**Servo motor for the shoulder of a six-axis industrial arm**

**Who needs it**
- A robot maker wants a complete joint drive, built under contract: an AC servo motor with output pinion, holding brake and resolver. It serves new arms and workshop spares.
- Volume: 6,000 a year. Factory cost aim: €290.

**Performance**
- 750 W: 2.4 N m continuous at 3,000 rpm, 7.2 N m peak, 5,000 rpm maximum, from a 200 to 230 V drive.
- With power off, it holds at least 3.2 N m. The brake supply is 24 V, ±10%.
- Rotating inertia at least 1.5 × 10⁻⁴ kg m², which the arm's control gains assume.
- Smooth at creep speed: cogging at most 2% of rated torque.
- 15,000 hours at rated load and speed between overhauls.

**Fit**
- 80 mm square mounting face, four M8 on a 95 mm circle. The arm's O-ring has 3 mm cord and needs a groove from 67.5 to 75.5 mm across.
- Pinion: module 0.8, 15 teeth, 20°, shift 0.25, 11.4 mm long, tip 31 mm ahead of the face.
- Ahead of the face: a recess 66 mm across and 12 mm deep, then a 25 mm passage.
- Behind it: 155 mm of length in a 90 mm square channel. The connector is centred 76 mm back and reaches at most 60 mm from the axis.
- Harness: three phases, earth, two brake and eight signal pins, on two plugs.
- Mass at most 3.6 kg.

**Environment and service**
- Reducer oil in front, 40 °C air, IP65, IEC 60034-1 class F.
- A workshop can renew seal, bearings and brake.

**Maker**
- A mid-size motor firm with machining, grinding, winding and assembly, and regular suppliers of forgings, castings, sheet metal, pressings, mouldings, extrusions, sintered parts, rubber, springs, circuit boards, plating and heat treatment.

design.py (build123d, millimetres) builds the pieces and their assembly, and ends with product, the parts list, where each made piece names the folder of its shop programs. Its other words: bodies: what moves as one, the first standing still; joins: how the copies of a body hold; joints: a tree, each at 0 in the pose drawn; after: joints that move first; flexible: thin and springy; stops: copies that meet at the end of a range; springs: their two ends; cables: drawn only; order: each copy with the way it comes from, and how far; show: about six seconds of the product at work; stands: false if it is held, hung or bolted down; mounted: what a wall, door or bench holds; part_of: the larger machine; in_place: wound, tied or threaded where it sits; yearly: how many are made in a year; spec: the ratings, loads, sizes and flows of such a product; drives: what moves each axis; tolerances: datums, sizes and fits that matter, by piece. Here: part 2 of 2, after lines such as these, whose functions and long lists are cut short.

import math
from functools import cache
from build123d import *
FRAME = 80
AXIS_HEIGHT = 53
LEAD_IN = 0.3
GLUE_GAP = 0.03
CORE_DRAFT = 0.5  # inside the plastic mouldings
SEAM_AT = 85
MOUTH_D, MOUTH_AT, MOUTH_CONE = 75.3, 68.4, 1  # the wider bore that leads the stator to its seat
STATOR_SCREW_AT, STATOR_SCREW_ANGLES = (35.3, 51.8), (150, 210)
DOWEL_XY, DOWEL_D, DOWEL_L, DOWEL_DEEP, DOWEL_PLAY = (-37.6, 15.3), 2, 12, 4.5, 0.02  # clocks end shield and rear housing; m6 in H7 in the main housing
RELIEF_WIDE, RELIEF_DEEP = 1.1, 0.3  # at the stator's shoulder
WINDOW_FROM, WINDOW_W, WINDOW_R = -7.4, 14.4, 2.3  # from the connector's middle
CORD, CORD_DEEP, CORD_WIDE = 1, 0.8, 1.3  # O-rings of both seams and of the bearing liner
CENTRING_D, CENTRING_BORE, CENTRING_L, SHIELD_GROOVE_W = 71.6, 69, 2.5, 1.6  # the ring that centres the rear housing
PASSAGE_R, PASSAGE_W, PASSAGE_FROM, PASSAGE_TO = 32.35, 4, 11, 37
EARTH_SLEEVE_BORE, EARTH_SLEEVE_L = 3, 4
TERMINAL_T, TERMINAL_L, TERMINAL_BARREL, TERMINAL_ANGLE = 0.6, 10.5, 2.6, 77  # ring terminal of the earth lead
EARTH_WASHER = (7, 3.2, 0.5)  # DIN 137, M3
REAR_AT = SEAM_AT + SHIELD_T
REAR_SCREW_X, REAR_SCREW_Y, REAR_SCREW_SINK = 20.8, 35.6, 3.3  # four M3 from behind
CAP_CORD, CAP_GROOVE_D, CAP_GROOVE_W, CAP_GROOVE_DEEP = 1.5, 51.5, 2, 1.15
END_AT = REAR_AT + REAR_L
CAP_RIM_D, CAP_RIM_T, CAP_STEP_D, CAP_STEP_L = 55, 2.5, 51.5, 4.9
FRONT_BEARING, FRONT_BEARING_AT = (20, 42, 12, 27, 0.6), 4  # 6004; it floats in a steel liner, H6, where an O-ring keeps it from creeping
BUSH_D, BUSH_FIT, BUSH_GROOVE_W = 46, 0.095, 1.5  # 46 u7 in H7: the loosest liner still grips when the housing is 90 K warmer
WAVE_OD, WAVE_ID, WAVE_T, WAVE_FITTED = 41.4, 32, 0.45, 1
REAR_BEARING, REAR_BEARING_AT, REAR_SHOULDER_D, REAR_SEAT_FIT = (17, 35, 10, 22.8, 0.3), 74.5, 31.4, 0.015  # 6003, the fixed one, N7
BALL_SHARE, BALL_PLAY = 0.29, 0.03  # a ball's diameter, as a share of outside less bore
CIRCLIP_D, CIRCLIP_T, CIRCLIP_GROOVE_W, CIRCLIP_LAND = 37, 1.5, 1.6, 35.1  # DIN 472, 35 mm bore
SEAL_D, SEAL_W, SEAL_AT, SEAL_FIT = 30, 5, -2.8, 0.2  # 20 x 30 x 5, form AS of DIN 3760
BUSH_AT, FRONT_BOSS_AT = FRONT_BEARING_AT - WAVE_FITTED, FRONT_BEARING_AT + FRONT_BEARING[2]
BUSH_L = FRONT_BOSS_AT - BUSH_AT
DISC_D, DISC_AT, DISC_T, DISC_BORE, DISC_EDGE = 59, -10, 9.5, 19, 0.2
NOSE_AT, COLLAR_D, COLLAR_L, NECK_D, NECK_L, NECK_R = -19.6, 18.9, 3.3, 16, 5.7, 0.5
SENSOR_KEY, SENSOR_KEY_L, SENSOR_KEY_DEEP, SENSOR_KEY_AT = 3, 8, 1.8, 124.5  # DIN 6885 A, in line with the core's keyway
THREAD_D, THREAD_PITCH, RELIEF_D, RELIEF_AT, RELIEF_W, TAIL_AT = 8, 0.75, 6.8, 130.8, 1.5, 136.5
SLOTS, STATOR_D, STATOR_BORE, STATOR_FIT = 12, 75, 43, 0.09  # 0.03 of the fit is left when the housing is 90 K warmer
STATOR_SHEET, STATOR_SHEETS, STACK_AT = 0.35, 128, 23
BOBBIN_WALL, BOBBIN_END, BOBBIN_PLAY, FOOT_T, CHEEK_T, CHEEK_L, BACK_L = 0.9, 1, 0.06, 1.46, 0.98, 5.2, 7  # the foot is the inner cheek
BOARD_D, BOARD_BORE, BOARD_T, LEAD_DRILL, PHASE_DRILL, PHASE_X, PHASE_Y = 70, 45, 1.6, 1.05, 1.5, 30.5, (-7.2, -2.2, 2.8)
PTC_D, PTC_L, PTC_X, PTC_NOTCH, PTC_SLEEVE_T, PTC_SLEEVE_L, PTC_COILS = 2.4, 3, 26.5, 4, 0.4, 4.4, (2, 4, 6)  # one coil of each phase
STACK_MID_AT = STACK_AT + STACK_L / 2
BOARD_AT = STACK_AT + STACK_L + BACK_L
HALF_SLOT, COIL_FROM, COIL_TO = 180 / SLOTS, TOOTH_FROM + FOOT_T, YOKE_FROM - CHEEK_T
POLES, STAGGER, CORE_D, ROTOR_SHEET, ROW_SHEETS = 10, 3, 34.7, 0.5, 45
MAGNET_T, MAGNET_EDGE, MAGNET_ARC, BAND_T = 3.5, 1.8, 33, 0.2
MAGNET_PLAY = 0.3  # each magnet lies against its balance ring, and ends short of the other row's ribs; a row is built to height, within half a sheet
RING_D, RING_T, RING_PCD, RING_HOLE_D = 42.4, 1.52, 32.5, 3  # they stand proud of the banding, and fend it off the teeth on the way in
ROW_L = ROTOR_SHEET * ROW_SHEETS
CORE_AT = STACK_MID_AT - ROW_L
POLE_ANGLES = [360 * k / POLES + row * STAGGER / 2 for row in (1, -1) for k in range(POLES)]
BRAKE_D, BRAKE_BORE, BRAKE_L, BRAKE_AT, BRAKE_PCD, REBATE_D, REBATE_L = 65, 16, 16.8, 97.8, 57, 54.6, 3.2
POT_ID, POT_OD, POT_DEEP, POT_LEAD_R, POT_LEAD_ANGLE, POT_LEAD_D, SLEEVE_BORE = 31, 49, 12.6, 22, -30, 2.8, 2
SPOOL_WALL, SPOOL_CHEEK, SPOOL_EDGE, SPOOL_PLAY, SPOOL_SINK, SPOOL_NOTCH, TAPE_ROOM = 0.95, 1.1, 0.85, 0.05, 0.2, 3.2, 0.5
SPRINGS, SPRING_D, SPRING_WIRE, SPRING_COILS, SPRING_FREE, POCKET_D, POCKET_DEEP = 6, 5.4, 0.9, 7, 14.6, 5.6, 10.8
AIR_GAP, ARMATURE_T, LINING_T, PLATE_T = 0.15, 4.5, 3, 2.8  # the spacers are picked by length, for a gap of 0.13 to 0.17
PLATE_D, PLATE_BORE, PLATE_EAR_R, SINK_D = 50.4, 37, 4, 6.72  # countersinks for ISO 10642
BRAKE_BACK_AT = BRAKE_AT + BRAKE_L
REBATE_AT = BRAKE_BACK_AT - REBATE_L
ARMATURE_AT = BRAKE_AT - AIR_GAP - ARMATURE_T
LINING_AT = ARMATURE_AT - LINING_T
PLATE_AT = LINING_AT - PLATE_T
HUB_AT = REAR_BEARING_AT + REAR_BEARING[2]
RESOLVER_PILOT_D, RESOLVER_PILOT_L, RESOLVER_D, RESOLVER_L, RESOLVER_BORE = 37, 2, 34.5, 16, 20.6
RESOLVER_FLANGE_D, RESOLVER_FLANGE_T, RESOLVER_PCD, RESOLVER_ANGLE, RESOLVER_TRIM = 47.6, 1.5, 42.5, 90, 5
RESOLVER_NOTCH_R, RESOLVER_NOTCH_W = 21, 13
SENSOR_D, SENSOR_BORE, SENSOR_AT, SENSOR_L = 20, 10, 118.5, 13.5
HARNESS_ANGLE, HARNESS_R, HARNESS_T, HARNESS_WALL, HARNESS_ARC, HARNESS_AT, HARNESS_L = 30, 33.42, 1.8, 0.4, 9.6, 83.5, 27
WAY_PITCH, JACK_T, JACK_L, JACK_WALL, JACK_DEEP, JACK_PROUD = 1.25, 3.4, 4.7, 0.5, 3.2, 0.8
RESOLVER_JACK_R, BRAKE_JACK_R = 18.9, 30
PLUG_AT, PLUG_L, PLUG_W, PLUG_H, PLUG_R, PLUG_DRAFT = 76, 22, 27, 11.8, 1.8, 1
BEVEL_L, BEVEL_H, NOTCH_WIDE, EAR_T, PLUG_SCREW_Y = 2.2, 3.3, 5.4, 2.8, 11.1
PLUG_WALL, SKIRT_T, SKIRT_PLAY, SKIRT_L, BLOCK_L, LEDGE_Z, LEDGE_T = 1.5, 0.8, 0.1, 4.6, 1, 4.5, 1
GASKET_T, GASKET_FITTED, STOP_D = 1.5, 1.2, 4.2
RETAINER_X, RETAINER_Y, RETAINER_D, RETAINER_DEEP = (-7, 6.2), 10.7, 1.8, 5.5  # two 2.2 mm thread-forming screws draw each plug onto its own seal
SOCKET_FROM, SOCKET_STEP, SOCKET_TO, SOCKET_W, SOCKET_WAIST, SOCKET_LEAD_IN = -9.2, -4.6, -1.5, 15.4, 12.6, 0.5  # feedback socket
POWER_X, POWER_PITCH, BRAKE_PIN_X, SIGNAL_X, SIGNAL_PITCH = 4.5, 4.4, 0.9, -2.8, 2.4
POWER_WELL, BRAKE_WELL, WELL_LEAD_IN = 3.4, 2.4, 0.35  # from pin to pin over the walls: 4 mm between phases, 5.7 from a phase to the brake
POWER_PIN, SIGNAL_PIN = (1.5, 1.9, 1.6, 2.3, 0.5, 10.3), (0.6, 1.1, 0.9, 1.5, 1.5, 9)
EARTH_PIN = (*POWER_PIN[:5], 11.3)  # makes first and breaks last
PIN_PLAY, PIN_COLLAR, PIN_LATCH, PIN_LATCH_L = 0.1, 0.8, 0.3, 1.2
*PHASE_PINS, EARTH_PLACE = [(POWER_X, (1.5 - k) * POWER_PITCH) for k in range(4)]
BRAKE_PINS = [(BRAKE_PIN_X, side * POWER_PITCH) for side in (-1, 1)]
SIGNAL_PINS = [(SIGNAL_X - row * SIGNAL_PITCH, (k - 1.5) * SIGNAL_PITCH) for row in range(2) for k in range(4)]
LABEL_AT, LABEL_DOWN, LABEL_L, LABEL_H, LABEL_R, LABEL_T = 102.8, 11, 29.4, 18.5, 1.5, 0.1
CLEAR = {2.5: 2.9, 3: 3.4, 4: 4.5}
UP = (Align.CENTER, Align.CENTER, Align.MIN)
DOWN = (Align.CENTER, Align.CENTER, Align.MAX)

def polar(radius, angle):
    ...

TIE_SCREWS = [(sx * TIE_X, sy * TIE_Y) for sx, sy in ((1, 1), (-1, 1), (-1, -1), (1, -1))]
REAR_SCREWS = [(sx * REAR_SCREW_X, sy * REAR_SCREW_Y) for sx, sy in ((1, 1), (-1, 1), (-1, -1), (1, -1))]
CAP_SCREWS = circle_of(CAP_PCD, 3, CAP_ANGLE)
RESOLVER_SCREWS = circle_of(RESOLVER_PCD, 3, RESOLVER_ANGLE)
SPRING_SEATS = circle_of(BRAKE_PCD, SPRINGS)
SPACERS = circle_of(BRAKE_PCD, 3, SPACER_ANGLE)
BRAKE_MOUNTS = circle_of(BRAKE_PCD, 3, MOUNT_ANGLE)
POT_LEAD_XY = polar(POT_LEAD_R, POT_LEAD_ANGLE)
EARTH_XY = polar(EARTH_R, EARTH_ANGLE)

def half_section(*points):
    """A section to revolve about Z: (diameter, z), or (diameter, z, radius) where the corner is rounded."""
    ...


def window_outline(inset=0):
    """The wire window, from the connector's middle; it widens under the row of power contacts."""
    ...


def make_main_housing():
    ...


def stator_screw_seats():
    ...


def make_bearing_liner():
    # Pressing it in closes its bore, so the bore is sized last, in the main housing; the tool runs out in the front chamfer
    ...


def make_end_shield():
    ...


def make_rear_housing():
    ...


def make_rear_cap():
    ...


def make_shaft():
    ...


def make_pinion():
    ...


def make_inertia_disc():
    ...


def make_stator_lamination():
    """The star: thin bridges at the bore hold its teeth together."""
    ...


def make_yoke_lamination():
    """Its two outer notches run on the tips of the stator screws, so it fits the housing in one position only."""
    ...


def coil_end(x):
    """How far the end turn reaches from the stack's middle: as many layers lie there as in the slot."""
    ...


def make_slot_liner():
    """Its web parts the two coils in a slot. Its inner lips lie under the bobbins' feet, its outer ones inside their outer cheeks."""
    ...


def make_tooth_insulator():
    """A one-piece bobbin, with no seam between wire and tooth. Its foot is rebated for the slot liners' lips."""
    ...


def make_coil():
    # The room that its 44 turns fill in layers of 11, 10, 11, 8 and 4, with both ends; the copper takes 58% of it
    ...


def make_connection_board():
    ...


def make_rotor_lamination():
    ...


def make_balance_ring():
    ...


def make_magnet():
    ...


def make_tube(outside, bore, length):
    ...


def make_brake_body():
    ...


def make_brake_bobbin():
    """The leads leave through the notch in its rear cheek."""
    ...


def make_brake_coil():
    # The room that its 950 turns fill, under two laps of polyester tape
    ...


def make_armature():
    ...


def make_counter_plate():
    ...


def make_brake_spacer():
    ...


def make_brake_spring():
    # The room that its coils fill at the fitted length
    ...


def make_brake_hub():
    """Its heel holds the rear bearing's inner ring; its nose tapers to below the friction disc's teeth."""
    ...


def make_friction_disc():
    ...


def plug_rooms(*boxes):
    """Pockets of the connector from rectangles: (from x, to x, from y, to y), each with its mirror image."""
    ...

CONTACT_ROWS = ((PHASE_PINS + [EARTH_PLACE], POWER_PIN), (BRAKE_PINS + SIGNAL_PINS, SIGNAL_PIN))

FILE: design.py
@cache
def wiring_rooms():
    """What is open toward the motor: a cavity for each contact's barrel, and the coring of the corners."""
    end, side, inside = PLUG_L / 2 - PLUG_WALL, PLUG_W / 2 - PLUG_WALL, NOTCH_WIDE / 2 + PLUG_WALL
    with BuildPart() as rooms:
        for places, (_, _, _, collar, *_) in CONTACT_ROWS:
            with Locations([(x, y, -BLOCK_L) for x, y in places]):
                Cylinder((collar + PIN_PLAY) / 2, BLOCK_L + LEDGE_Z, align=UP)
        cores = plug_rooms((-end, -inside, WINDOW_W / 2 + PLUG_WALL, side), (end - PLUG_WALL, end, 0, WINDOW_W / 2 + PLUG_WALL), (inside, end, side - 1.7, side))
        extrude(cores, amount=LEDGE_Z, dir=(0, 0, 1), taper=PLUG_DRAFT)
    return rooms.part


def make_connector_body():
    deck, socket = LEDGE_Z + LEDGE_T, plug_rooms((SOCKET_FROM, SOCKET_STEP, 0, SOCKET_W / 2), (SOCKET_FROM, SOCKET_TO, 0, SOCKET_WAIST / 2))
    with BuildPart() as body:
        with BuildSketch():
            RectangleRounded(PLUG_L, PLUG_W, PLUG_R)
        extrude(amount=PLUG_H, taper=PLUG_DRAFT)
        chamfer(body.faces().sort_by(Axis.Z)[-1].edges(), LEAD_IN)
        with BuildSketch(Plane.XZ):
            Polygon((PLUG_L / 2 - BEVEL_L, PLUG_H), (PLUG_L / 2, PLUG_H - BEVEL_H), (PLUG_L / 2, PLUG_H), align=None)
        extrude(amount=PLUG_W, both=True, mode=Mode.SUBTRACT)
        with BuildSketch(Plane.XY.offset(EAR_T)):
            with Locations((0, -PLUG_SCREW_Y - 2), (0, PLUG_SCREW_Y + 2)):
                SlotCenterToCenter(4, NOTCH_WIDE, rotation=90)
        extrude(amount=PLUG_H, taper=-PLUG_DRAFT, mode=Mode.SUBTRACT)
        # The skirt lines the housing's window as a grommet, and ends on the curve of its bore
        extrude(window_outline(SKIRT_PLAY), amount=SKIRT_L, dir=(0, 0, -1), taper=CORE_DRAFT)
        with BuildSketch(Plane.XY.offset(-BLOCK_L)):
            add(window_outline(SKIRT_PLAY + SKIRT_T))
        extrude(amount=-SKIRT_L, taper=-CORE_DRAFT, mode=Mode.SUBTRACT)
        with Locations((0, 0, -FRAME / 2 - GASKET_FITTED)):
            Cylinder(MOUTH_D / 2 + SKIRT_PLAY, PLUG_L, rotation=(0, 90, 0), mode=Mode.SUBTRACT)
        # Feedback socket in front, with a key rib off centre
        with BuildSketch(Plane.XY.offset(deck)):
            add(socket)
        extrude(amount=PLUG_H, taper=-CORE_DRAFT, mode=Mode.SUBTRACT)
        chamfer(body.faces().filter_by(Plane.XY).sort_by(Axis.Z)[-1].inner_wires()[0].edges(), SOCKET_LEAD_IN)
        with BuildSketch(Plane.XY.offset(deck)):
            with Locations((SOCKET_FROM, SOCKET_W / 2 - 1.5)):
                RectangleRounded(2.4, 1.2, 0.4)
        extrude(amount=PLUG_H - deck - 1, taper=PLUG_DRAFT)
        with BuildSketch(Plane.XY.offset(deck)):
            add(plug_rooms((SOCKET_FROM + 0.2, SOCKET_FROM + 2.2, 0, SOCKET_W / 2 - 2.5)))
        extrude(amount=PLUG_WALL - deck, taper=PLUG_DRAFT, mode=Mode.SUBTRACT)
        # Power socket behind: each pin stands in a well of its own, which no other plug enters
        for places, well in ((CONTACT_ROWS[0][0], POWER_WELL), (BRAKE_PINS, BRAKE_WELL)):
            with Locations([(x, y, PLUG_H) for x, y in places]):
                CounterSinkHole(well / 2, well / 2 + WELL_LEAD_IN, PLUG_H - deck, counter_sink_angle=70)
        for places, (_, _, waist, *_) in CONTACT_ROWS:
            with Locations([(x, y, LEDGE_Z) for x, y in places]):
                Cylinder((waist + PIN_PLAY) / 2, LEDGE_T, align=UP, mode=Mode.SUBTRACT)
        with Locations([(x, side * RETAINER_Y, PLUG_H) for x in RETAINER_X for side in (-1, 1)]):
            Cylinder(RETAINER_D / 2, RETAINER_DEEP, align=DOWN, mode=Mode.SUBTRACT)
        add(wiring_rooms(), mode=Mode.SUBTRACT)
        with Locations([(0, side * PLUG_SCREW_Y, -GASKET_FITTED) for side in (-1, 1)]):
            Cylinder(STOP_D / 2, GASKET_FITTED, align=UP)  # limits the gasket's squeeze
            Cylinder(CLEAR[2.5] / 2 - 0.1, GASKET_FITTED + EAR_T, align=UP, mode=Mode.SUBTRACT)
    return body.part


def make_connector_gasket():
    with BuildPart() as gasket:
        with BuildSketch():
            RectangleRounded(PLUG_L, PLUG_W, PLUG_R)
            add(window_outline(), mode=Mode.SUBTRACT)
            with Locations((0, -PLUG_SCREW_Y - 2), (0, PLUG_SCREW_Y + 2)):
                SlotCenterToCenter(4, STOP_D + 0.2, rotation=90, mode=Mode.SUBTRACT)
        extrude(amount=GASKET_T)
    return gasket.part


def make_label():
    with BuildPart() as label:
        with BuildSketch():
            RectangleRounded(LABEL_L, LABEL_H, LABEL_R)
        extrude(amount=LABEL_T)
    return label.part


# Bought parts


@cache
def make_screw(standard, d, length):
    head_d, head_h, key = {("ISO4762", 2.5): (4.5, 2.5, 2), ("ISO4762", 3): (5.5, 3, 2.5), ("ISO4762", 4): (7, 4, 3),
                           ("ISO7380", 2.5): (4.7, 1.4, 1.5), ("ISO7380", 3): (5.7, 1.65, 2)}[standard, d]
    crown = {"ISO4762": [(head_d, 0.9 * head_h), (head_d - 0.2 * head_h, head_h)],
             "ISO7380": [(head_d, 0.15 * head_h), (0.88 * head_d, 0.45 * head_h), (0.45 * head_d, head_h)]}[standard]
    with BuildPart() as screw:
        revolve(half_section((0, -length), (0.76 * d, -length), (d, 0.12 * d - length), (d, 0), (head_d, 0), *crown, (0, head_h)), Axis.Z)
        with BuildSketch(Plane.XY.offset(head_h)):
            RegularPolygon(key / 2, 6, major_radius=False)
        extrude(amount=-0.55 * head_h, mode=Mode.SUBTRACT)
    return screw.part


def make_sunk_screw(d, length):
    with BuildPart() as screw:
        revolve(half_section((0, -length), (0.8 * d, -length), (d, 0.1 * d - length), (d, (d - SINK_D) / 2), (SINK_D, 0), (0, 0)), Axis.Z)
        with BuildSketch():
            RegularPolygon(d / 3, 6, major_radius=False)
        extrude(amount=-0.4 * d, mode=Mode.SUBTRACT)
    return screw.part


def make_key():
    with BuildPart() as key:
        with BuildSketch(Plane.YZ):
            SlotOverall(SENSOR_KEY_L, SENSOR_KEY, rotation=90)
        extrude(amount=SENSOR_KEY)
    return key.part


def make_nut():
    with BuildPart() as nut:
        with BuildSketch():
            RegularPolygon(13 / 2, 6, major_radius=False)
        extrude(amount=4)
        revolve(half_section((THREAD_D, 0), (13, 0), (15.2, 0.85), (15.2, 3.15), (13, 4), (THREAD_D, 4)), Axis.Z, mode=Mode.INTERSECT)
    return nut.part


def make_dowel():
    with BuildPart() as dowel:
        Cylinder(DOWEL_D / 2, DOWEL_L, align=UP)
        chamfer(dowel.edges().filter_by(GeomType.CIRCLE), DOWEL_D / 10)
    return dowel.part


def make_inner_ring(bore, outside, wide, race, corner):
    with BuildPart() as ring:
        revolve(half_section((bore, 0, corner), (race, 0), (race, wide), (bore, wide, corner)), Axis.Z)
        with Locations((0, 0, wide / 2)):
            Torus((bore + outside) / 4, BALL_SHARE * (outside - bore) / 2 + BALL_PLAY, mode=Mode.SUBTRACT)
    return ring.part


def make_outer_ring(bore, outside, wide, race, corner):
    """The outer ring with the balls' room and both seals."""
    with BuildPart() as ring:
        revolve(half_section((race + 0.1, 0.3), (outside - race / 4, 0.3), (outside - race / 4, 0), (outside, 0, corner), (outside, wide, corner),
                             (outside - race / 4, wide), (outside - race / 4, wide - 0.3), (race + 0.1, wide - 0.3)), Axis.Z)
        with Locations((0, 0, wide / 2)):
            Torus((bore + outside) / 4, BALL_SHARE * (outside - bore) / 2)
    return ring.part


def make_o_ring(bore, cord):
    with BuildPart() as ring:
        Torus((bore + cord) / 2, cord / 2)
    return ring.part


def make_shaft_seal():
    d = FRONT_BEARING[0]
    with BuildPart() as seal:
        revolve(half_section((SEAL_D + SEAL_FIT, 0), (SEAL_D + SEAL_FIT, SEAL_W - 0.5), (SEAL_D - 0.6, SEAL_W), (d, SEAL_W), (d, SEAL_W - 0.3), (d + 2, SEAL_W - 1.2),
                             (d + 1.8, 2.8), (d - 0.2, 1.4), (d + 1.4, 0.4), (d + 4, 0.4), (d + 4, SEAL_W - 1.3), (SEAL_D - 2.4, SEAL_W - 1.3), (SEAL_D - 2.4, 0)), Axis.Z)
    return seal.part


def make_circlip():
    with BuildPart() as clip:
        with BuildSketch():
            Circle(CIRCLIP_D / 2)
            with Locations((0.7, 0)):
                Circle(CIRCLIP_D / 2 - 2.7, mode=Mode.SUBTRACT)
            with Locations(polar(15.4, -24), polar(15.4, 24)):
                Circle(2.4)
                Circle(1.25, mode=Mode.SUBTRACT)
            Rectangle(CIRCLIP_D, 8, align=(Align.MIN, Align.CENTER), mode=Mode.SUBTRACT)
        extrude(amount=CIRCLIP_T)
    return clip.part


def make_wave_washer():
    rise, span = (WAVE_FITTED - WAVE_T) / 2, (WAVE_OD + WAVE_ID) / 4
    wave = [(span * k / 4, rise - rise * math.cos(math.pi * k / 4)) for k in range(-6, 7)]
    with BuildPart() as washer:
        with BuildSketch(Plane.XZ):
            with BuildLine():
                under, over = Spline(wave), Spline([(x, z + WAVE_T) for x, z in wave])
                Line(under @ 0, over @ 0)
                Line(under @ 1, over @ 1)
            make_face()
        extrude(amount=WAVE_OD, both=True)
        add(make_tube(WAVE_OD, WAVE_ID, 2 * WAVE_FITTED).translate((0, 0, -WAVE_T)), mode=Mode.INTERSECT)
    return washer.part


def jack_section(ways, wall=0):
    """A plug of so many ways, with one corner cut off as its key; with a wall, its socket."""
    with BuildSketch() as section:
        Rectangle(JACK_T - 2 * (JACK_WALL - wall), (ways + 0.6) * WAY_PITCH + 2 * wall)
        if not wall:
            chamfer(section.vertices().sort_by_distance((JACK_T, JACK_T, 0))[0], 0.6)
    return section.sketch


def make_jack(ways):
    outside, pocket = jack_section(ways, JACK_WALL), jack_section(ways)
    with BuildPart() as jack:
        extrude(outside, amount=JACK_L, dir=(0, 0, 1))
        extrude(Pos(0, 0, JACK_L) * pocket, amount=JACK_DEEP, dir=(0, 0, -1), mode=Mode.SUBTRACT)
    return jack.part


def make_jack_plug(ways):
    section = jack_section(ways)
    with BuildPart() as plug:
        extrude(section, amount=JACK_DEEP + JACK_PROUD, dir=(0, 0, 1))
    return plug.part


def make_resolver_stator():
    """Its socket stands on the flange, beside the notch that the harness comes through."""
    pilot_d, jack = RESOLVER_PILOT_D - 0.02, make_jack(6)
    with BuildPart() as stator:
        revolve(half_section((RESOLVER_BORE, -RESOLVER_PILOT_L + 0.1), (pilot_d - 0.6, -RESOLVER_PILOT_L + 0.1), (pilot_d, -RESOLVER_PILOT_L + 0.4), (pilot_d, 0),
                             (RESOLVER_FLANGE_D, 0), (RESOLVER_FLANGE_D, RESOLVER_FLANGE_T), (RESOLVER_D, RESOLVER_FLANGE_T),
                             (RESOLVER_D, RESOLVER_L - RESOLVER_PILOT_L), (RESOLVER_BORE, RESOLVER_L - RESOLVER_PILOT_L)), Axis.Z)
        with BuildSketch():
            with PolarLocations(0, 3, RESOLVER_ANGLE):
                SlotArc(CenterArc((0, 0), RESOLVER_PCD / 2, -RESOLVER_TRIM, 2 * RESOLVER_TRIM, mode=Mode.PRIVATE), 2.8)
            with PolarLocations(RESOLVER_NOTCH_R, 1, HARNESS_ANGLE):
                Rectangle(RESOLVER_NOTCH_W, RESOLVER_NOTCH_W, align=(Align.MIN, Align.CENTER))
        extrude(amount=RESOLVER_FLANGE_T, mode=Mode.SUBTRACT)
        with Locations(RESOLVER_JACK):
            add(jack)
    return stator.part


def make_resolver_rotor():
    with BuildPart() as rotor:
        with BuildSketch():
            Circle(SENSOR_D / 2)
            Circle(SENSOR_BORE / 2, mode=Mode.SUBTRACT)
            Rectangle(SENSOR_BORE / 2 - SENSOR_KEY_DEEP + SENSOR_KEY + 0.2, SENSOR_KEY + 0.02, align=(Align.MIN, Align.CENTER), mode=Mode.SUBTRACT)
        extrude(amount=SENSOR_L)
    return rotor.part


def make_harness_sleeve():
    """Pressed flat, as it lies on the brake."""
    with BuildPart() as sleeve:
        with BuildSketch():
            middle = CenterArc((0, 0), HARNESS_R, -HARNESS_ARC / 2, HARNESS_ARC, mode=Mode.PRIVATE)
            SlotArc(middle, HARNESS_T)
            SlotArc(middle, HARNESS_T - 2 * HARNESS_WALL, mode=Mode.SUBTRACT)
        extrude(amount=HARNESS_L, dir=(0, 0, 1))
    return sleeve.part


def make_thermistor():
    with BuildPart() as bead:
        Cylinder(PTC_D / 2, PTC_L, align=UP)
    return bead.part


def make_thermistor_sleeve():
    with BuildPart() as sleeve:
        Cylinder(PTC_D / 2 + PTC_SLEEVE_T, PTC_SLEEVE_L, align=UP)
        with Locations((0, 0, PTC_SLEEVE_T)):
            Cylinder(PTC_D / 2, PTC_SLEEVE_L, align=UP, mode=Mode.SUBTRACT)
    return sleeve.part


def make_contact(pin, barrel, waist, collar, start, end):
    """The connector's ledge lies between its collar and its sprung latch."""
    latch = LEDGE_Z + LEDGE_T
    with BuildPart() as contact:
        revolve(half_section((0, start), (barrel, start), (barrel, LEDGE_Z - PIN_COLLAR), (collar, LEDGE_Z - PIN_COLLAR), (collar, LEDGE_Z), (waist, LEDGE_Z), (waist, latch),
                             (waist + PIN_PLAY + 2 * PIN_LATCH, latch), (pin, latch + PIN_LATCH_L), (pin, end - pin / 2), (pin / 3, end), (0, end)), Axis.Z)
    return contact.part


def make_earth_terminal():
    with BuildPart() as terminal:
        with BuildSketch():
            Circle(3)
            Rectangle(TERMINAL_L, 2, align=(Align.MIN, Align.CENTER))
            Circle(1.6, mode=Mode.SUBTRACT)
        extrude(amount=-TERMINAL_T)
        with BuildSketch(Plane.YZ.offset(TERMINAL_L)):
            with Locations((0, -TERMINAL_BARREL / 2 - 0.05)):
                Circle(TERMINAL_BARREL / 2)
        extrude(amount=-4.5)
    return terminal.part


MOTOR = Pos(0, 0, AXIS_HEIGHT) * Rot(0, 90, 0)
PLUG = Pos(PLUG_AT, 0, AXIS_HEIGHT - FRAME / 2 - GASKET_FITTED) * Rot(180, 0, 0)
OVER = Rot(180, 0, 0)
RESOLVER_JACK = Rot(0, 0, HARNESS_ANGLE) * Pos(RESOLVER_JACK_R, 0, RESOLVER_FLANGE_T)
BRAKE_JACK = MOTOR * Pos(BRAKE_JACK_R, -JACK_L, REBATE_AT + JACK_T / 2) * Rot(-90, 0, 0) * Rot(0, 0, 90)
PLUGGED = Pos(0, 0, JACK_L - JACK_DEEP)


def on(station, xy=(0, 0), turn=0):
    return MOTOR * Pos(*xy, station) * Rot(0, 0, turn)


THERMISTOR_SEATS = [on(STACK_MID_AT, turn=360 * k / SLOTS) * Pos(PTC_X, 0, coil_end(PTC_X)) * Rot(0, -HALF_SLOT, 0) for k in PTC_COILS]


if __name__ == "__main__":
    stator_lamination, yoke_lamination, rotor_lamination, magnet = make_stator_lamination(), make_yoke_lamination(), make_rotor_lamination(), make_magnet()
    liner, insulator, coil, balance_ring = make_slot_liner(), make_tooth_insulator(), make_coil(), make_balance_ring()
    thermistor, thermistor_sleeve, spring, spacer = make_thermistor(), make_thermistor_sleeve(), make_brake_spring(), make_brake_spacer()
    power_pin, signal_pin, plate_screw = make_contact(*POWER_PIN), make_contact(*SIGNAL_PIN), make_sunk_screw(3, 16)
    teeth = [360 * k / SLOTS for k in range(SLOTS)]
    band_d = CORE_D + 2 * MAGNET_T
    assembly = Compound(children=[
        on(0) * make_main_housing(),  # Main housing-1
        on(SEAM_AT) * make_end_shield(),  # End shield-1
        on(REAR_AT) * make_rear_housing(),  # Rear housing-1
        on(END_AT) * make_rear_cap(),  # Rear cap-1
        on(BUSH_AT) * make_bearing_liner(),  # Bearing liner-1
        on(0) * make_shaft(),  # Shaft-1
        on(NOSE_AT) * make_pinion(),  # Pinion-1
        on(DISC_AT) * make_inertia_disc(),  # Inertia disc-1
        *[on(STACK_AT + k * STATOR_SHEET) * stator_lamination for k in range(STATOR_SHEETS)],  # Stator lamination
        *[on(STACK_AT + k * STATOR_SHEET) * yoke_lamination for k in range(STATOR_SHEETS)],  # Yoke lamination
        *[on(STACK_AT - CHEEK_L, turn=a + HALF_SLOT) * liner for a in teeth],  # Slot liner
        *[on(STACK_MID_AT, turn=a) * insulator for a in teeth],  # Tooth insulator
        *[on(STACK_MID_AT, turn=a) * coil for a in teeth],  # Coil
        *[seat * thermistor_sleeve for seat in THERMISTOR_SEATS],  # Thermistor sleeve
        *[seat * Pos(0, 0, PTC_SLEEVE_T) * thermistor for seat in THERMISTOR_SEATS],  # Thermistor
        on(BOARD_AT) * make_connection_board(),  # Connection board-1
        *[on(CORE_AT + k * ROTOR_SHEET) * rotor_lamination for k in range(ROW_SHEETS)],  # Rotor lamination
        *[on(STACK_MID_AT + (k + 1) * ROTOR_SHEET) * OVER * rotor_lamination for k in range(ROW_SHEETS)],  # Rotor lamination
        *[on(at) * balance_ring for at in (CORE_AT - RING_T, CORE_AT + 2 * ROW_L)],  # Balance ring
        *[on(CORE_AT + k // POLES * (ROW_L + MAGNET_PLAY), turn=a) * magnet for k, a in enumerate(POLE_ANGLES)],  # Magnet
        on(CORE_AT) * make_tube(band_d + 2 * BAND_T, band_d, 2 * ROW_L),  # Banding-1
        on(FRONT_BEARING_AT) * make_inner_ring(*FRONT_BEARING),  # Front bearing inner ring-1
        on(FRONT_BEARING_AT) * make_outer_ring(*FRONT_BEARING),  # Front bearing outer ring-1
        on(REAR_BEARING_AT) * make_inner_ring(*REAR_BEARING),  # Rear bearing inner ring-1
        on(REAR_BEARING_AT) * make_outer_ring(*REAR_BEARING),  # Rear bearing outer ring-1
        on(REAR_BEARING_AT - CIRCLIP_T) * make_circlip(),  # Circlip-1
        on(BUSH_AT) * make_wave_washer(),  # Wave washer-1
        on(SEAL_AT) * make_shaft_seal(),  # Shaft seal-1
        on(FRONT_BEARING_AT + FRONT_BEARING[2] / 2) * make_o_ring(FRONT_BEARING[1], CORD),  # Liner O-ring-1
        on(SEAM_AT - CORD_DEEP / 2) * make_o_ring(STATOR_D, CORD),  # Housing O-ring-1
        on(REAR_AT - CORD_DEEP / 2) * make_o_ring(round(CENTRING_D), CORD),  # Shield O-ring-1
        on(END_AT - CAP_GROOVE_DEEP / 2) * make_o_ring(CAP_GROOVE_D - CAP_CORD, CAP_CORD),  # Cap O-ring-1
        on(HUB_AT) * make_brake_hub(),  # Brake hub-1
        on(BRAKE_AT) * make_brake_body(),  # Brake body-1
        on(BRAKE_AT + SPOOL_SINK, turn=POT_LEAD_ANGLE) * make_brake_bobbin(),  # Brake bobbin-1
        on(BRAKE_AT + SPOOL_SINK) * make_brake_coil(),  # Brake coil-1
        on(BRAKE_AT + POT_DEEP, POT_LEAD_XY) * make_tube(POT_LEAD_D - GLUE_GAP, SLEEVE_BORE, BRAKE_L - POT_DEEP),  # Lead sleeve-1
        BRAKE_JACK * make_jack(2),  # Brake socket-1
        BRAKE_JACK * PLUGGED * make_jack_plug(2),  # Brake plug-1
        on(ARMATURE_AT) * make_armature(),  # Armature-1
        on(LINING_AT) * make_friction_disc(),  # Friction disc-1
        on(PLATE_AT) * make_counter_plate(),  # Counter plate-1
        *[on(BRAKE_AT - AIR_GAP, xy) * spring for xy in SPRING_SEATS],  # Brake spring
        *[on(LINING_AT, xy) * spacer for xy in SPACERS],  # Brake spacer
        on(END_AT) * make_resolver_stator(),  # Resolver stator-1
        on(SENSOR_AT) * make_resolver_rotor(),  # Resolver rotor-1
        on(SENSOR_KEY_AT, (SENSOR_BORE / 2 - SENSOR_KEY_DEEP, 0)) * make_key(),  # Resolver key-1
        on(SENSOR_AT + SENSOR_L) * make_nut(),  # Resolver nut-1
        on(END_AT) * RESOLVER_JACK * PLUGGED * make_jack_plug(6),  # Resolver plug-1
        on(HARNESS_AT, turn=HARNESS_ANGLE) * make_harness_sleeve(),  # Resolver sleeve-1
        on(HARNESS_AT, polar(PASSAGE_R, PASSAGE_FROM)) * make_tube(PASSAGE_W - GLUE_GAP, EARTH_SLEEVE_BORE, EARTH_SLEEVE_L),  # Earth sleeve-1
        on(REAR_AT, EARTH_XY, TERMINAL_ANGLE) * OVER * make_earth_terminal(),  # Earth terminal-1
        on(REAR_AT + TERMINAL_T, EARTH_XY) * make_tube(*EARTH_WASHER),  # Earth washer-1
        on(SEAM_AT - DOWEL_DEEP, DOWEL_XY) * make_dowel(),  # Dowel-1
        PLUG * make_connector_body(),  # Connector body-1

        PLUG * Pos(0, 0, -GASKET_FITTED) * make_connector_gasket(),  # Connector gasket-1
        *[PLUG * Pos(x, y) * power_pin for x, y in PHASE_PINS],  # Power contact
        PLUG * Pos(*EARTH_PLACE) * make_contact(*EARTH_PIN),  # Earth contact-1
        *[PLUG * Pos(x, y) * signal_pin for x, y in BRAKE_PINS + SIGNAL_PINS],  # Signal contact
        Pos(LABEL_AT, -FRAME / 2, AXIS_HEIGHT - LABEL_DOWN) * Rot(90, 0, 0) * make_label(),  # Label-1
        *[on(REAR_AT, xy) * make_screw("ISO4762", 4, 12) for xy in TIE_SCREWS],  # Housing screw
        *[on(END_AT - REAR_SCREW_SINK, xy) * make_screw("ISO4762", 3, 40) for xy in REAR_SCREWS],  # Rear screw
        *[MOTOR * seat * make_screw("ISO4762", 3, 5) for seat in stator_screw_seats()],  # Stator screw
        *[on(END_AT + CAP_RIM_T, xy) * make_screw("ISO7380", 3, 8) for xy in CAP_SCREWS],  # Cap screw
        *[on(PLATE_AT, xy) * OVER * plate_screw for xy in SPACERS],  # Plate screw
        *[on(REBATE_AT, xy) * make_screw("ISO4762", 3, 20) for xy in BRAKE_MOUNTS],  # Brake screw
        *[on(END_AT + RESOLVER_FLANGE_T, xy) * make_screw("ISO7380", 2.5, 5) for xy in RESOLVER_SCREWS],  # Resolver screw
        on(REAR_AT + TERMINAL_T + EARTH_WASHER[2], EARTH_XY) * make_screw("ISO4762", 3, 6),  # Earth screw-1
        *[PLUG * Pos(0, side * PLUG_SCREW_Y, EAR_T) * make_screw("ISO4762", 2.5, 8) for side in (-1, 1)],  # Connector screw
    ])


def copies(piece, count, first=1):
    return [f"{piece}-{k}" for k in range(first, first + count)]


def put(names, way, travel):
    return {"put": names if isinstance(names, list) else [names], "from": way, "travel": travel}


def point(station, y=0, down=0):
    return [station, y, AXIS_HEIGHT - down]


def outward(angle):
    down, across = polar(1, angle)
    return [0, across, -down]


def wire(d, colour, *stops):
    """A lead through these stops: (point, heading)."""
    return {"d": d, "finish": f"{colour} plastic",
            "through": [["frame", [round(v, 3) for v in at], [round(v, 3) for v in heading.normalized()]] for at, heading in stops]}


def stop(place, at, heading):
    """A point and a heading, both given in the coordinates of a placed piece."""
    start = (place * Pos(*at)).position
    return start, (place * Pos(*at) * Pos(*heading)).position - start


def around(station, radius, angle, heading, aside=0):
    """A stop by radius and angle; its heading is (outward, round the axis, rearward)."""
    return stop(on(station, turn=angle), (radius, aside, 0), heading)


def into_contact(pin, sizes):
    """The last stops of a lead: the mouth of its cavity and the barrel of its contact."""
    return [stop(PLUG, (*pin, z), AFT) for z in (-BLOCK_L, sizes[4])]


FRONT, REAR, ABOVE, BELOW = [-1, 0, 0], [1, 0, 0], [0, 0, 1], [0, 0, -1]
OUT, ON, BACK, AFT, FORE = (1, 0, 0), (0, 1, 0), (0, -1, 0), (0, 0, 1), (0, 0, -1)
POWER_WIRE, SIGNAL_WIRE, POWER_BEND, SIGNAL_BEND = 1.5, 0.7, 4.5, 2.2
RUN_R, RUN_PITCH, LOOP_AT, CROSSING_AT, RISER_R = 36.2, 0.8, 79.4, 116, 23.1  # ways of the thin leads: round the bobbins, behind the board, behind the brake, up to the resolver


def phase_wire(k, colour):
    back = BOARD_AT + BOARD_T
    return wire(POWER_WIRE, colour, around(back, PHASE_X, 0, AFT, PHASE_Y[k]), around(back + POWER_BEND, PHASE_X + POWER_BEND, 0, OUT, PHASE_Y[k]),
                *into_contact(PHASE_PINS[k], POWER_PIN))


def earth_wire():
    barrel = stop(on(REAR_AT, EARTH_XY, TERMINAL_ANGLE), (TERMINAL_L, 0, TERMINAL_BARREL / 2), OUT)
    ends = into_contact(EARTH_PLACE, EARTH_PIN)
    station, y, lane = ends[0][0].X, ends[0][0].Y, PASSAGE_R - 0.7
    return wire(POWER_WIRE, "green", barrel, around(station + POWER_BEND, lane, 0, FORE, y), around(station, lane + POWER_BEND, 0, OUT, y), *ends)


def round_the_stator(k, angle):
    """The way of the kth thin lead from behind the board to its contact, in the gap between the bobbins and the housing."""
    pin = (BRAKE_PINS + SIGNAL_PINS)[k]
    ends, station = into_contact(pin, SIGNAL_PIN), PLUG_AT + BRAKE_PIN_X + (0.5 - k) * RUN_PITCH
    turn, leaves = math.degrees(SIGNAL_BEND / RUN_R), math.degrees(math.asin((ends[0][0].Y + 2 * SIGNAL_BEND) / RUN_R))
    return [around(station + SIGNAL_BEND, RUN_R, angle, FORE), *[around(station, RUN_R, a, BACK) for a in (angle - turn, *range(round(angle) - 30, 30, -30), leaves)], *ends]


def harness_wire(k, colour):
    """Two leads come from the brake's plug and six from the resolver's; they lie side by side in their sleeve."""
    angle, end = HARNESS_ANGLE + (k - 3.5) * HARNESS_ARC / 7, HARNESS_AT + HARNESS_L
    if k < 2:
        start = [stop(BRAKE_JACK, (0, (k - 0.5) * WAY_PITCH, JACK_L + JACK_PROUD), AFT), around(REBATE_AT + JACK_T / 2, HARNESS_R - 0.9 - k * RUN_PITCH, angle - 6, ON)]
    else:
        top, way, close = END_AT + RESOLVER_FLANGE_T + JACK_L + JACK_PROUD, (k - 4.5) * WAY_PITCH, (k - 4.5) * RUN_PITCH
        loop = (RISER_R - RESOLVER_JACK_R) / 2
        start = [around(top, RESOLVER_JACK_R, HARNESS_ANGLE, AFT, way), around(top + loop, RISER_R - loop, HARNESS_ANGLE, OUT, way),
                 around(top, RISER_R, HARNESS_ANGLE, FORE, way), around(END_AT, RISER_R - 0.2, HARNESS_ANGLE, FORE, close),
                 around(CROSSING_AT + SIGNAL_BEND, RISER_R - 0.2, HARNESS_ANGLE, FORE, close), around(CROSSING_AT, RISER_R + SIGNAL_BEND, HARNESS_ANGLE, OUT, close),
                 around(CROSSING_AT, HARNESS_R - SIGNAL_BEND, angle, OUT), around(CROSSING_AT - SIGNAL_BEND, HARNESS_R, angle, FORE)]
    return wire(SIGNAL_WIRE, colour, *start, around(end, HARNESS_R, angle, FORE), around(HARNESS_AT, HARNESS_R, angle, FORE), *round_the_stator(k, angle))


def brake_coil_wire(side):
    across, y = side * RUN_PITCH / 2, POT_LEAD_XY[1] + side * RUN_PITCH / 2
    return wire(SIGNAL_WIRE, "blue", around(BRAKE_AT + POT_DEEP - SPOOL_CHEEK, POT_LEAD_XY[0], 0, AFT, y), around(BRAKE_BACK_AT, POT_LEAD_XY[0], 0, AFT, y),
                around(BRAKE_BACK_AT + SIGNAL_BEND, POT_LEAD_XY[0] + SIGNAL_BEND, 0, OUT, y), around(CROSSING_AT, BRAKE_JACK_R - 2 - across, 0, (1, 0.3, -0.3), y),
                stop(BRAKE_JACK, (0, side * WAY_PITCH / 2, 0), AFT))


def thermistor_wires():
    """The three beads lie in series."""
    def bead(k, side, heading):
        return stop(THERMISTOR_SEATS[k], (0, side * RUN_PITCH / 2, PTC_SLEEVE_T + PTC_L), heading), stop(THERMISTOR_SEATS[k], (0, side * RUN_PITCH / 2, PTC_SLEEVE_L), heading)

    angles = [360 * k / SLOTS for k in PTC_COILS]
    links = [wire(SIGNAL_WIRE, "white", *bead(k, 1, AFT), around(LOOP_AT, PTC_X - 2, angles[k] + 8, ON), around(LOOP_AT, PTC_X - 2, angles[k + 1] - 8, ON),
                  *bead(k + 1, -1, FORE)[::-1]) for k in (0, 1)]
    ends = [wire(SIGNAL_WIRE, "white", *bead(k, side, AFT), around(LOOP_AT, PTC_X + 1.2, angles[k] + side, OUT), around(LOOP_AT, RUN_R - SIGNAL_BEND, angles[k] + side, OUT),
                 around(LOOP_AT - SIGNAL_BEND, RUN_R, angles[k] + side, FORE), *round_the_stator(lead, angles[k] + side)) for k, side, lead in ((0, -1, 8), (2, 1, 9))]
    return links + ends


STATOR_STACK, YOKE_STACK, ROTOR_STACK = copies("Stator lamination", STATOR_SHEETS), copies("Yoke lamination", STATOR_SHEETS), copies("Rotor lamination", 2 * ROW_SHEETS)
LINERS, COILS, MAGNETS = copies("Slot liner", SLOTS), copies("Coil", SLOTS), copies("Magnet", 2 * POLES)
BOBBINS, BEADS, BEAD_SLEEVES = copies("Tooth insulator", SLOTS), copies("Thermistor", 3), copies("Thermistor sleeve", 3)
CONTACTS = copies("Power contact", 3) + ["Earth contact-1"] + copies("Signal contact", 10)
RESOLVER = "frameless brushless resolver, size 15, single speed, 7 V 10 kHz, keyed rotor, 6-way socket"

product = {
    "name": "Robot servo motor with pinion, brake and resolver",
    "yearly": 6000,
    "pieces": {
        "Main housing": {"folder": "main_housing", "material": "aluminium A380", "finish": "aluminium"},
        "End shield": {"folder": "end_shield", "material": "aluminium A380", "finish": "aluminium"},
        "Rear housing": {"folder": "rear_housing", "material": "aluminium A380", "finish": "aluminium"},
        "Rear cap": {"folder": "rear_cap", "material": "aluminium A380", "finish": "polished aluminium"},
        "Bearing liner": {"folder": "bearing_liner", "material": "steel C45", "finish": "steel"},
        "Shaft": {"folder": "shaft", "material": "alloy steel 42CrMo4", "finish": "steel",
                  "threads": [{"male": True, "d": THREAD_D, "pitch": THREAD_PITCH, "from": [0, 0, TAIL_AT], "to": [0, 0, RELIEF_AT + RELIEF_W]}]},
        "Pinion": {"folder": "pinion", "material": "case-hardening steel 16MnCr5", "finish": "steel"},
        "Inertia disc": {"folder": "inertia_disc", "material": "steel C45", "finish": "steel"},
        "Stator lamination": {"folder": "stator_lamination", "material": "electrical steel M270-35A", "finish": "grey steel"},
        "Yoke lamination": {"folder": "yoke_lamination", "material": "electrical steel M270-35A", "finish": "grey steel"},
        "Slot liner": {"folder": "slot_liner", "material": "PPSU", "finish": "white plastic"},
        "Tooth insulator": {"folder": "tooth_insulator", "material": "PPS-GF40", "finish": "black plastic"},
        "Connection board": {"folder": "connection_board", "material": "FR4", "finish": "green plastic"},
        "Rotor lamination": {"folder": "rotor_lamination", "material": "electrical steel M400-50A", "finish": "grey steel"},
        "Balance ring": {"folder": "balance_ring", "material": "brass C260", "finish": "brass"},
        "Brake hub": {"folder": "brake_hub", "material": "sintered steel", "finish": "blackened steel"},
        "Brake body": {"folder": "brake_body", "material": "mild steel S235", "finish": "zinc steel"},
        "Brake bobbin": {"folder": "brake_bobbin", "material": "PPS-GF40", "finish": "black plastic"},
        "Armature": {"folder": "armature", "material": "mild steel S235", "finish": "nickel"},
        "Counter plate": {"folder": "counter_plate", "material": "mild steel S235", "finish": "nickel"},
        "Friction disc": {"folder": "friction_disc", "material": "bakelite", "finish": "dark brown plastic"},
        "Brake spacer": {"folder": "brake_spacer", "material": "cold-heading steel C10C", "finish": "steel"},
        "Brake spring": {"folder": "brake_spring", "material": "spring steel", "finish": "steel"},
        "Connector body": {"folder": "connector_body", "material": "PBT-GF30 V0", "finish": "black plastic"},
        "Connector gasket": {"folder": "connector_gasket", "material": "rubber FKM", "finish": "black rubber"},
        "Label": {"folder": "label", "material": "PET", "finish": "white plastic"},
        # Wire and tape are bought; the maker winds coils, brake coil and banding from them
        "Coil": {"bought": "enamelled copper winding wire 0.75 mm, grade 2, class 180, 44 turns", "material": "copper", "finish": "copper", "grams": 21},
        "Brake coil": {"bought": "enamelled copper winding wire 0.25 mm, 950 turns, taped and potted: brake coil 24 V 14 W", "material": "copper", "finish": "copper", "grams": 54},
        "Banding": {"bought": "aramid banding tape, wound wet with epoxy", "material": "fabric", "finish": "#b89a3c plastic", "grams": 2.5},
        "Lead sleeve": {"bought": "varnished glass-fibre sleeving 2 x 0.4, class F", "material": "fabric", "finish": "yellow plastic", "grams": 0.02},
        "Resolver sleeve": {"bought": "varnished glass-fibre sleeving 4.5 x 0.4, class F", "material": "fabric", "finish": "yellow plastic", "grams": 0.25},
        "Earth sleeve": {"bought": "varnished glass-fibre sleeving 3 x 0.5, class F", "material": "fabric", "finish": "yellow plastic", "grams": 0.03},
        "Magnet": {"bought": "NdFeB arc magnet N45UH, nickel plated", "material": "neodymium", "finish": "nickel", "grams": 5.4},
        "Thermistor": {"bought": "bead of a triple PTC winding thermistor 150 C, DIN 44082, with double-insulated leads", "finish": "white plastic", "grams": 0.1},
        "Thermistor sleeve": {"bought": "cap of polyester film in three plies, 2.4 x 0.4, class F, reinforced insulation 4 kV", "material": "PET", "finish": "yellow plastic", "grams": 0.04},
        # Both bearings are ordered with clearance C3, which their press fits need, and with FKM seals and urea grease for 160 C
        "Front bearing inner ring": {"bought": "BEARING 6004"},
        "Front bearing outer ring": {"bought": "BEARING 6004"},
        "Rear bearing inner ring": {"bought": "BEARING 6003"},
        "Rear bearing outer ring": {"bought": "BEARING 6003"},
        "Circlip": {"bought": "circlip DIN 472 35 x 1.5", "material": "spring steel", "finish": "blackened steel", "grams": 3.5, "flexible": True},
        "Wave washer": {"bought": "bearing preload wave washer for a 42 mm bore, three waves, free height 2.5, 100 N at 1.2", "material": "spring steel", "finish": "blackened steel", "grams": 1.9, "flexible": True},
        "Shaft seal": {"bought": "double-lip shaft seal DIN 3760 AS 20 x 30 x 5 FKM", "material": "rubber FKM", "finish": "brown rubber", "grams": 4},
        "Liner O-ring": {"bought": "ORING 42x1", "material": "rubber FKM"},
        "Shield O-ring": {"bought": "ORING 72x1", "material": "rubber FKM"},
        "Housing O-ring": {"bought": "ORING 75x1", "material": "rubber FKM"},
        "Cap O-ring": {"bought": "ORING 50x1.5", "material": "rubber FKM"},
        "Resolver stator": {"bought": RESOLVER, "material": "steel", "finish": "steel", "grams": 62},
        "Resolver rotor": {"bought": RESOLVER, "material": "steel", "finish": "steel", "grams": 22},
        "Resolver key": {"bought": "parallel key DIN 6885 A 3 x 3 x 8", "material": "steel C45", "finish": "steel", "grams": 0.5},
        "Resolver plug": {"bought": "keyed 6-way crimp plug, 1.25 mm pitch, 1 A, for 150 C", "material": "PPS-GF40", "finish": "white plastic", "grams": 0.1},
        "Brake plug": {"bought": "keyed 2-way crimp plug, 1.25 mm pitch, 1 A, for 150 C", "material": "PPS-GF40", "finish": "white plastic", "grams": 0.04},
        "Brake socket": {"bought": "keyed 2-way in-line crimp socket, 1.25 mm pitch, 1 A, for 150 C", "material": "PPS-GF40", "finish": "white plastic", "grams": 0.08},
        "Resolver nut": {"bought": "ISO4035 M8x0.75"},
        "Earth terminal": {"bought": "crimp ring terminal M3, 0.75 mm2", "material": "copper", "finish": "tin", "grams": 0.4},
        "Earth washer": {"bought": "DIN137 M3"},
        "Power contact": {"bought": "crimp pin contact 1.5 mm with latch spring, 250 V 16 A", "material": "brass", "finish": "gold", "grams": 0.16, "flexible": True},
        "Earth contact": {"bought": "long crimp pin contact 1.5 mm with latch spring, 250 V 16 A", "material": "brass", "finish": "gold", "grams": 0.18, "flexible": True},
        "Signal contact": {"bought": "crimp pin contact 0.6 mm with latch spring, 3 A", "material": "brass", "finish": "gold", "grams": 0.05, "flexible": True},
        "Dowel": {"bought": "ISO2338 2x12"},
        # Threadlocker holds every screw but the earth screw, and seals the stator and connector screws where they pass the housing's wall
        "Housing screw": {"bought": "ISO4762 M4x12", "finish": "zinc steel"},
        "Rear screw": {"bought": "ISO4762 M3x40", "finish": "zinc steel"},
        "Stator screw": {"bought": "ISO4762 M3x5", "finish": "zinc steel"},
        "Cap screw": {"bought": "ISO7380 M3x8", "finish": "zinc steel"},
        "Plate screw": {"bought": "ISO10642 M3x16"},
        "Brake screw": {"bought": "ISO4762 M3x20"},
        "Resolver screw": {"bought": "ISO7380 M2.5x5"},
        "Earth screw": {"bought": "ISO4762 M3x6"},
        "Connector screw": {"bought": "ISO4762 M2.5x8", "finish": "zinc steel"},
    },
    "bodies": {
        "frame": ["Main housing-1"],
        # The friction disc turns with the rotor, but floats along the hub's teeth, so that both its faces come free
        "rotor": ["Shaft-1", "Pinion-1", "Inertia disc-1", *ROTOR_STACK, *copies("Balance ring", 2), *MAGNETS, "Banding-1", "Front bearing inner ring-1",
                  "Rear bearing inner ring-1", "Brake hub-1", "Friction disc-1", "Resolver key-1", "Resolver rotor-1", "Resolver nut-1"],
        "armature": ["Armature-1"],
    },
    "joins": [
        *[[a, b, "glue"] for stack in (STATOR_STACK, YOKE_STACK, ["Balance ring-1", *ROTOR_STACK, "Balance ring-2"]) for a, b in zip(stack, stack[1:])],  # bonding varnish
        *[[star, yoke, "press"] for star, yoke in zip(STATOR_STACK, YOKE_STACK)],
        *[[sheet, "Main housing-1", "press"] for sheet in YOKE_STACK[math.ceil(RELIEF_WIDE / STATOR_SHEET):]],
        *[[sheet, "Shaft-1", "glue"] for sheet in [*copies("Balance ring", 2), *ROTOR_STACK]],  # retaining compound; the key tabs carry the torque
        *[[bobbin, STATOR_STACK[0], "glue"] for bobbin in BOBBINS],  # the impregnating resin bonds them to every sheet
        *[[liner, bobbin, "glue"] for liner, bobbin in zip(LINERS, BOBBINS)],  # impregnating resin
        *[[coil, bobbin, "tie"] for coil, bobbin in [*zip(COILS, BOBBINS), ("Brake coil-1", "Brake bobbin-1")]],  # wound round them
        *[[coil, "Connection board-1", "solder"] for coil in COILS],
        *[[sleeve, piece, "glue"] for sleeve, bead, k in zip(BEAD_SLEEVES, BEADS, PTC_COILS) for piece in (bead, COILS[k])],
        *[[magnet, f"Balance ring-{1 + k // POLES}", "glue"] for k, magnet in enumerate(MAGNETS)],  # the adhesive lies along the core as well, and that holds them
        *[["Banding-1", magnet, "glue"] for magnet in MAGNETS],
        *[[piece, "Shaft-1", "press"] for piece in ("Pinion-1", "Inertia disc-1", "Brake hub-1", "Front bearing inner ring-1", "Rear bearing inner ring-1", "Resolver key-1")],
        ["Rear bearing outer ring-1", "End shield-1", "press"],  # with retaining compound
        ["Circlip-1", "End shield-1", "snap"],
        *[[piece, "Main housing-1", "press"] for piece in ("Bearing liner-1", "Shaft seal-1", "Dowel-1")],
        *[[piece, "Brake body-1", "glue"] for piece in ("Brake bobbin-1", "Lead sleeve-1", "Brake socket-1", "Resolver sleeve-1")],  # potting resin, and silicone outside
        ["Earth sleeve-1", "End shield-1", "glue"],  # silicone
        ["Brake plug-1", "Brake socket-1", "press"],  # friction latch
        ["Resolver plug-1", "Resolver stator-1", "press"],  # friction latch
        ["Resolver nut-1", "Shaft-1", "glue"],  # threadlocker
        *[[contact, "Connector body-1", "snap"] for contact in CONTACTS],
        ["Label-1", "Rear housing-1", "glue"],
    ],
    "joints": [
        {"name": "brake", "type": "slide", "on": "frame", "moves": "armature", "at": point(ARMATURE_AT), "axis": REAR, "range": [0, AIR_GAP]},
        {"name": "shaft", "type": "hinge", "on": "frame", "moves": "rotor", "at": point(FRONT_BEARING_AT), "axis": REAR, "after": {"brake": AIR_GAP}},
    ],
    "stops": [{"joint": "brake", "at": 0, "between": ["Armature-1", "Friction disc-1"]},
              {"joint": "brake", "at": AIR_GAP, "between": ["Armature-1", "Brake body-1"]}],
    "springs": [{"copy": f"Brake spring-{k}", "from": ["frame", point(BRAKE_AT + POCKET_DEEP, y, x)], "to": ["armature", point(BRAKE_AT - AIR_GAP, y, x)]}
                for k, (x, y) in enumerate(SPRING_SEATS, 1)],
    # 0.55 N m an ampere when hot, 0.48 at the peak; 750 W at 3,000 rpm, 5,000 rpm at most
    # A phase has 0.81 ohm cold. At the rated load the copper makes 66 W, and the winding settles near 130 C on a 250 mm plate at 40 C
    # The brake's six springs of 38 N on two faces at 23 mm radius hold 4.2 N m; hot and 10% under voltage its coil pulls 490 N, and still releases at a gap of 0.31
    "drives": [{"joint": "shaft", "by": ["Coil-1", "Magnet-1"], "rated": 2.4, "peak": 7.2, "speed": 30000, "brake": True}],
    # Supply, all from the robot's controller, which has the fuses and the current limit, and whose stop circuit cuts the phases and the 24 V:
    #   U, V, W      servo amplifier, 200 to 230 V, 4.35 A rated, 15 A peak: power contacts, three 0.75 mm2 PTFE leads, connection board, coils in star
    #   earth        long earth contact, one 0.75 mm2 lead, its own screw in the end shield
    #   brake        brake output, 24 V DC, 0.56 A: two contacts in the power socket, harness, brake plug, brake coil
    #   resolver     measurement board, 7 V 10 kHz, 50 mA: six contacts in the feedback socket, harness, resolver plug; pairs for excitation, sine and cosine
    #   thermistors  temperature input, 2.5 V, 1 mA: two contacts in the feedback socket, three beads in series
    # The leads are cut to length and laid in view. The end shield's boss reaches through the board, so nothing turns in the room where they lie
    "cables": [*[phase_wire(k, colour) for k, colour in enumerate(("red", "white", "black"))], earth_wire(),
               *[harness_wire(k, colour) for k, colour in enumerate(("blue", "blue", "red", "white", "yellow", "brown", "black", "orange"))],
               *[brake_coil_wire(side) for side in (-1, 1)], *thermistor_wires()],
    "order": [
        # Each bobbin is wound in layers on a spindle, off the core
        *[{"group": f"coil {k}", "steps": [{"put": [bobbin]}, {"put": [coil], "in_place": "wound"}]} for k, (bobbin, coil) in enumerate(zip(BOBBINS, COILS), 1)],
        *[{"group": f"bead {k}", "steps": [{"put": [sleeve]}, put(bead, list(stop(seat, (0, 0, 0), AFT)[1]), 5)]}
          for k, (sleeve, bead, seat) in enumerate(zip(BEAD_SLEEVES, BEADS, THERMISTOR_SEATS), 1)],
        {"group": "yoke", "steps": [{"put": YOKE_STACK[:1]}, *[put(sheet, REAR, 5) for sheet in YOKE_STACK[1:]]]},
        {"group": "stator", "steps": [
            {"put": STATOR_STACK[:1]}, *[put(sheet, REAR, 5) for sheet in STATOR_STACK[1:]],
            *[put(f"@coil {k + 1}", outward(360 * k / SLOTS), 15) for k in range(SLOTS)], put(LINERS, REAR, 60), put("@yoke", FRONT, 55),
            *[put(f"@bead {k}", REAR, 10) for k in (1, 2, 3)], put("Connection board-1", REAR, 10)]},
        {"group": "shield", "steps": [{"put": ["End shield-1"]}, put(["Rear bearing inner ring-1", "Rear bearing outer ring-1"], FRONT, 20), put("Circlip-1", FRONT, 10),
                                      put("Housing O-ring-1", FRONT, 20)]},
        # Both bearings are pressed on at the bench, by their inner rings
        {"group": "rotor", "steps": [
            {"put": ["Shaft-1"]}, put("Pinion-1", FRONT, 25),
            *[put(sheet, REAR, 120) for sheet in ["Balance ring-1", *ROTOR_STACK]],
            put("Balance ring-2", REAR, 80), *[put(magnet, outward(angle), 10) for magnet, angle in zip(MAGNETS, POLE_ANGLES)],
            {"put": ["Banding-1"], "in_place": "wound"}, put(["Front bearing inner ring-1", "Front bearing outer ring-1"], FRONT, 55),
            put("@shield", REAR, 70), put("Brake hub-1", REAR, 60), put("Resolver key-1", BELOW, 10)]},
        {"group": "brake coil", "steps": [{"put": ["Brake bobbin-1"]}, {"put": ["Brake coil-1"], "in_place": "wound"}]},
        # A mandrel through the body's bore centres the friction disc while the plate is screwed down; the springs then keep it there
        {"group": "brake", "steps": [
            {"put": ["Brake body-1"]}, put("Lead sleeve-1", REAR, 10), put("@brake coil", FRONT, 15), put("Brake socket-1", REAR, 10),
            put(copies("Brake spring", SPRINGS), FRONT, 15), put(copies("Brake spacer", 3), FRONT, 10),
            put("Armature-1", FRONT, 15), put("Friction disc-1", FRONT, 10), put("Counter plate-1", FRONT, 10), put(copies("Plate screw", 3), FRONT, 20)]},
        # The contacts are crimped on their leads, and latch in from the motor's side
        {"group": "connector", "steps": [{"put": ["Connector body-1"]}, put(CONTACTS, ABOVE, 15), put("Connector gasket-1", ABOVE, 10)]},
        # The liner is pressed in and bored to size, true to the stator's seat, and the housing is washed before anything else goes in
        {"put": ["Main housing-1"]}, put("Bearing liner-1", REAR, 85), put("Liner O-ring-1", REAR, 80), put("Wave washer-1", REAR, 85), put("Dowel-1", REAR, 10),
        # The stator screws go in first: their tips are the keys that lead the yoke's notches while the housing is hot
        *[put(copies("Stator screw", 2, 1 + 2 * k), outward(angle), 15) for k, angle in enumerate(STATOR_SCREW_ANGLES)], put("@stator", REAR, 75),
        # The phase leads are soldered to the board through the open seam, and the thin leads laid round the bobbins
        put("@connector", BELOW, 10),
        # The rotor goes in between centres, in the pinion's hole and the shaft's tail; harness and earth lead are drawn through the shield's passage
        put("@rotor", REAR, 120), put(copies("Housing screw", 4), REAR, 20),
        # The connector's gasket reaches over the seam, so it is squeezed only once the end shield lies under it
        put(copies("Connector screw", 2), BELOW, 20), put("Shaft seal-1", FRONT, 35),
        # The disc is pressed on against the shaft's tail. To take it off, the shaft is pressed out rearward while the disc bears on the flange
        put("Inertia disc-1", FRONT, 35),
        put("Earth sleeve-1", REAR, 10), put("Earth terminal-1", REAR, 15), put("Earth washer-1", REAR, 15), put("Earth screw-1", REAR, 20),
        # The brake goes on shut, by hand and in view, while the pinion is turned until the teeth meet
        put("@brake", REAR, 55), put(copies("Brake screw", 3), REAR, 30), put("Resolver sleeve-1", REAR, 35), put("Brake plug-1", [0, 1, 0], 5),
        # The resolver's plug passes through the pilot bore, and its leads drop into the open slot
        put("Shield O-ring-1", REAR, 55), put("Rear housing-1", REAR, 55), put(copies("Rear screw", 4), REAR, 45),
        # With the brake released and direct current from U to V and W, the resolver is turned to zero and clamped
        put(["Resolver stator-1", "Resolver rotor-1"], REAR, 25), put("Resolver nut-1", REAR, 10), put("Resolver plug-1", REAR, 15), put(copies("Resolver screw", 3), REAR, 25),
        put("Cap O-ring-1", REAR, 25), put("Rear cap-1", REAR, 20), put(copies("Cap screw", 3), REAR, 25), put("Label-1", [0, -1, 0], 5),
    ],
    "show": [{"move": {"brake": AIR_GAP}, "seconds": 0.4}, {"move": {"shaft": 1080}, "seconds": 2.4}, {"move": {"shaft": -360}, "seconds": 2},
             {"move": {"shaft": 0}, "seconds": 1}, {"move": {"brake": 0}, "seconds": 0.4}],
    "stands": False,
    "mounted": ["Main housing-1"],
    "part_of": "six-axis industrial robot arm",
    "tolerances": {"Bearing liner": {"features": [{"at": [(BUSH_D + BUSH_FIT) / 2, 0, BUSH_L / 2], "size": "h7"}]}},
    "spec": {"size": [170.1, 80, 93], "grams": 3200, "volts": 230, "watts": 750, "mates": [["Main housing-1", "PCD 95"]],
             "loads": [{"joint": "shaft", "newton_metres": 7.2}]},
}
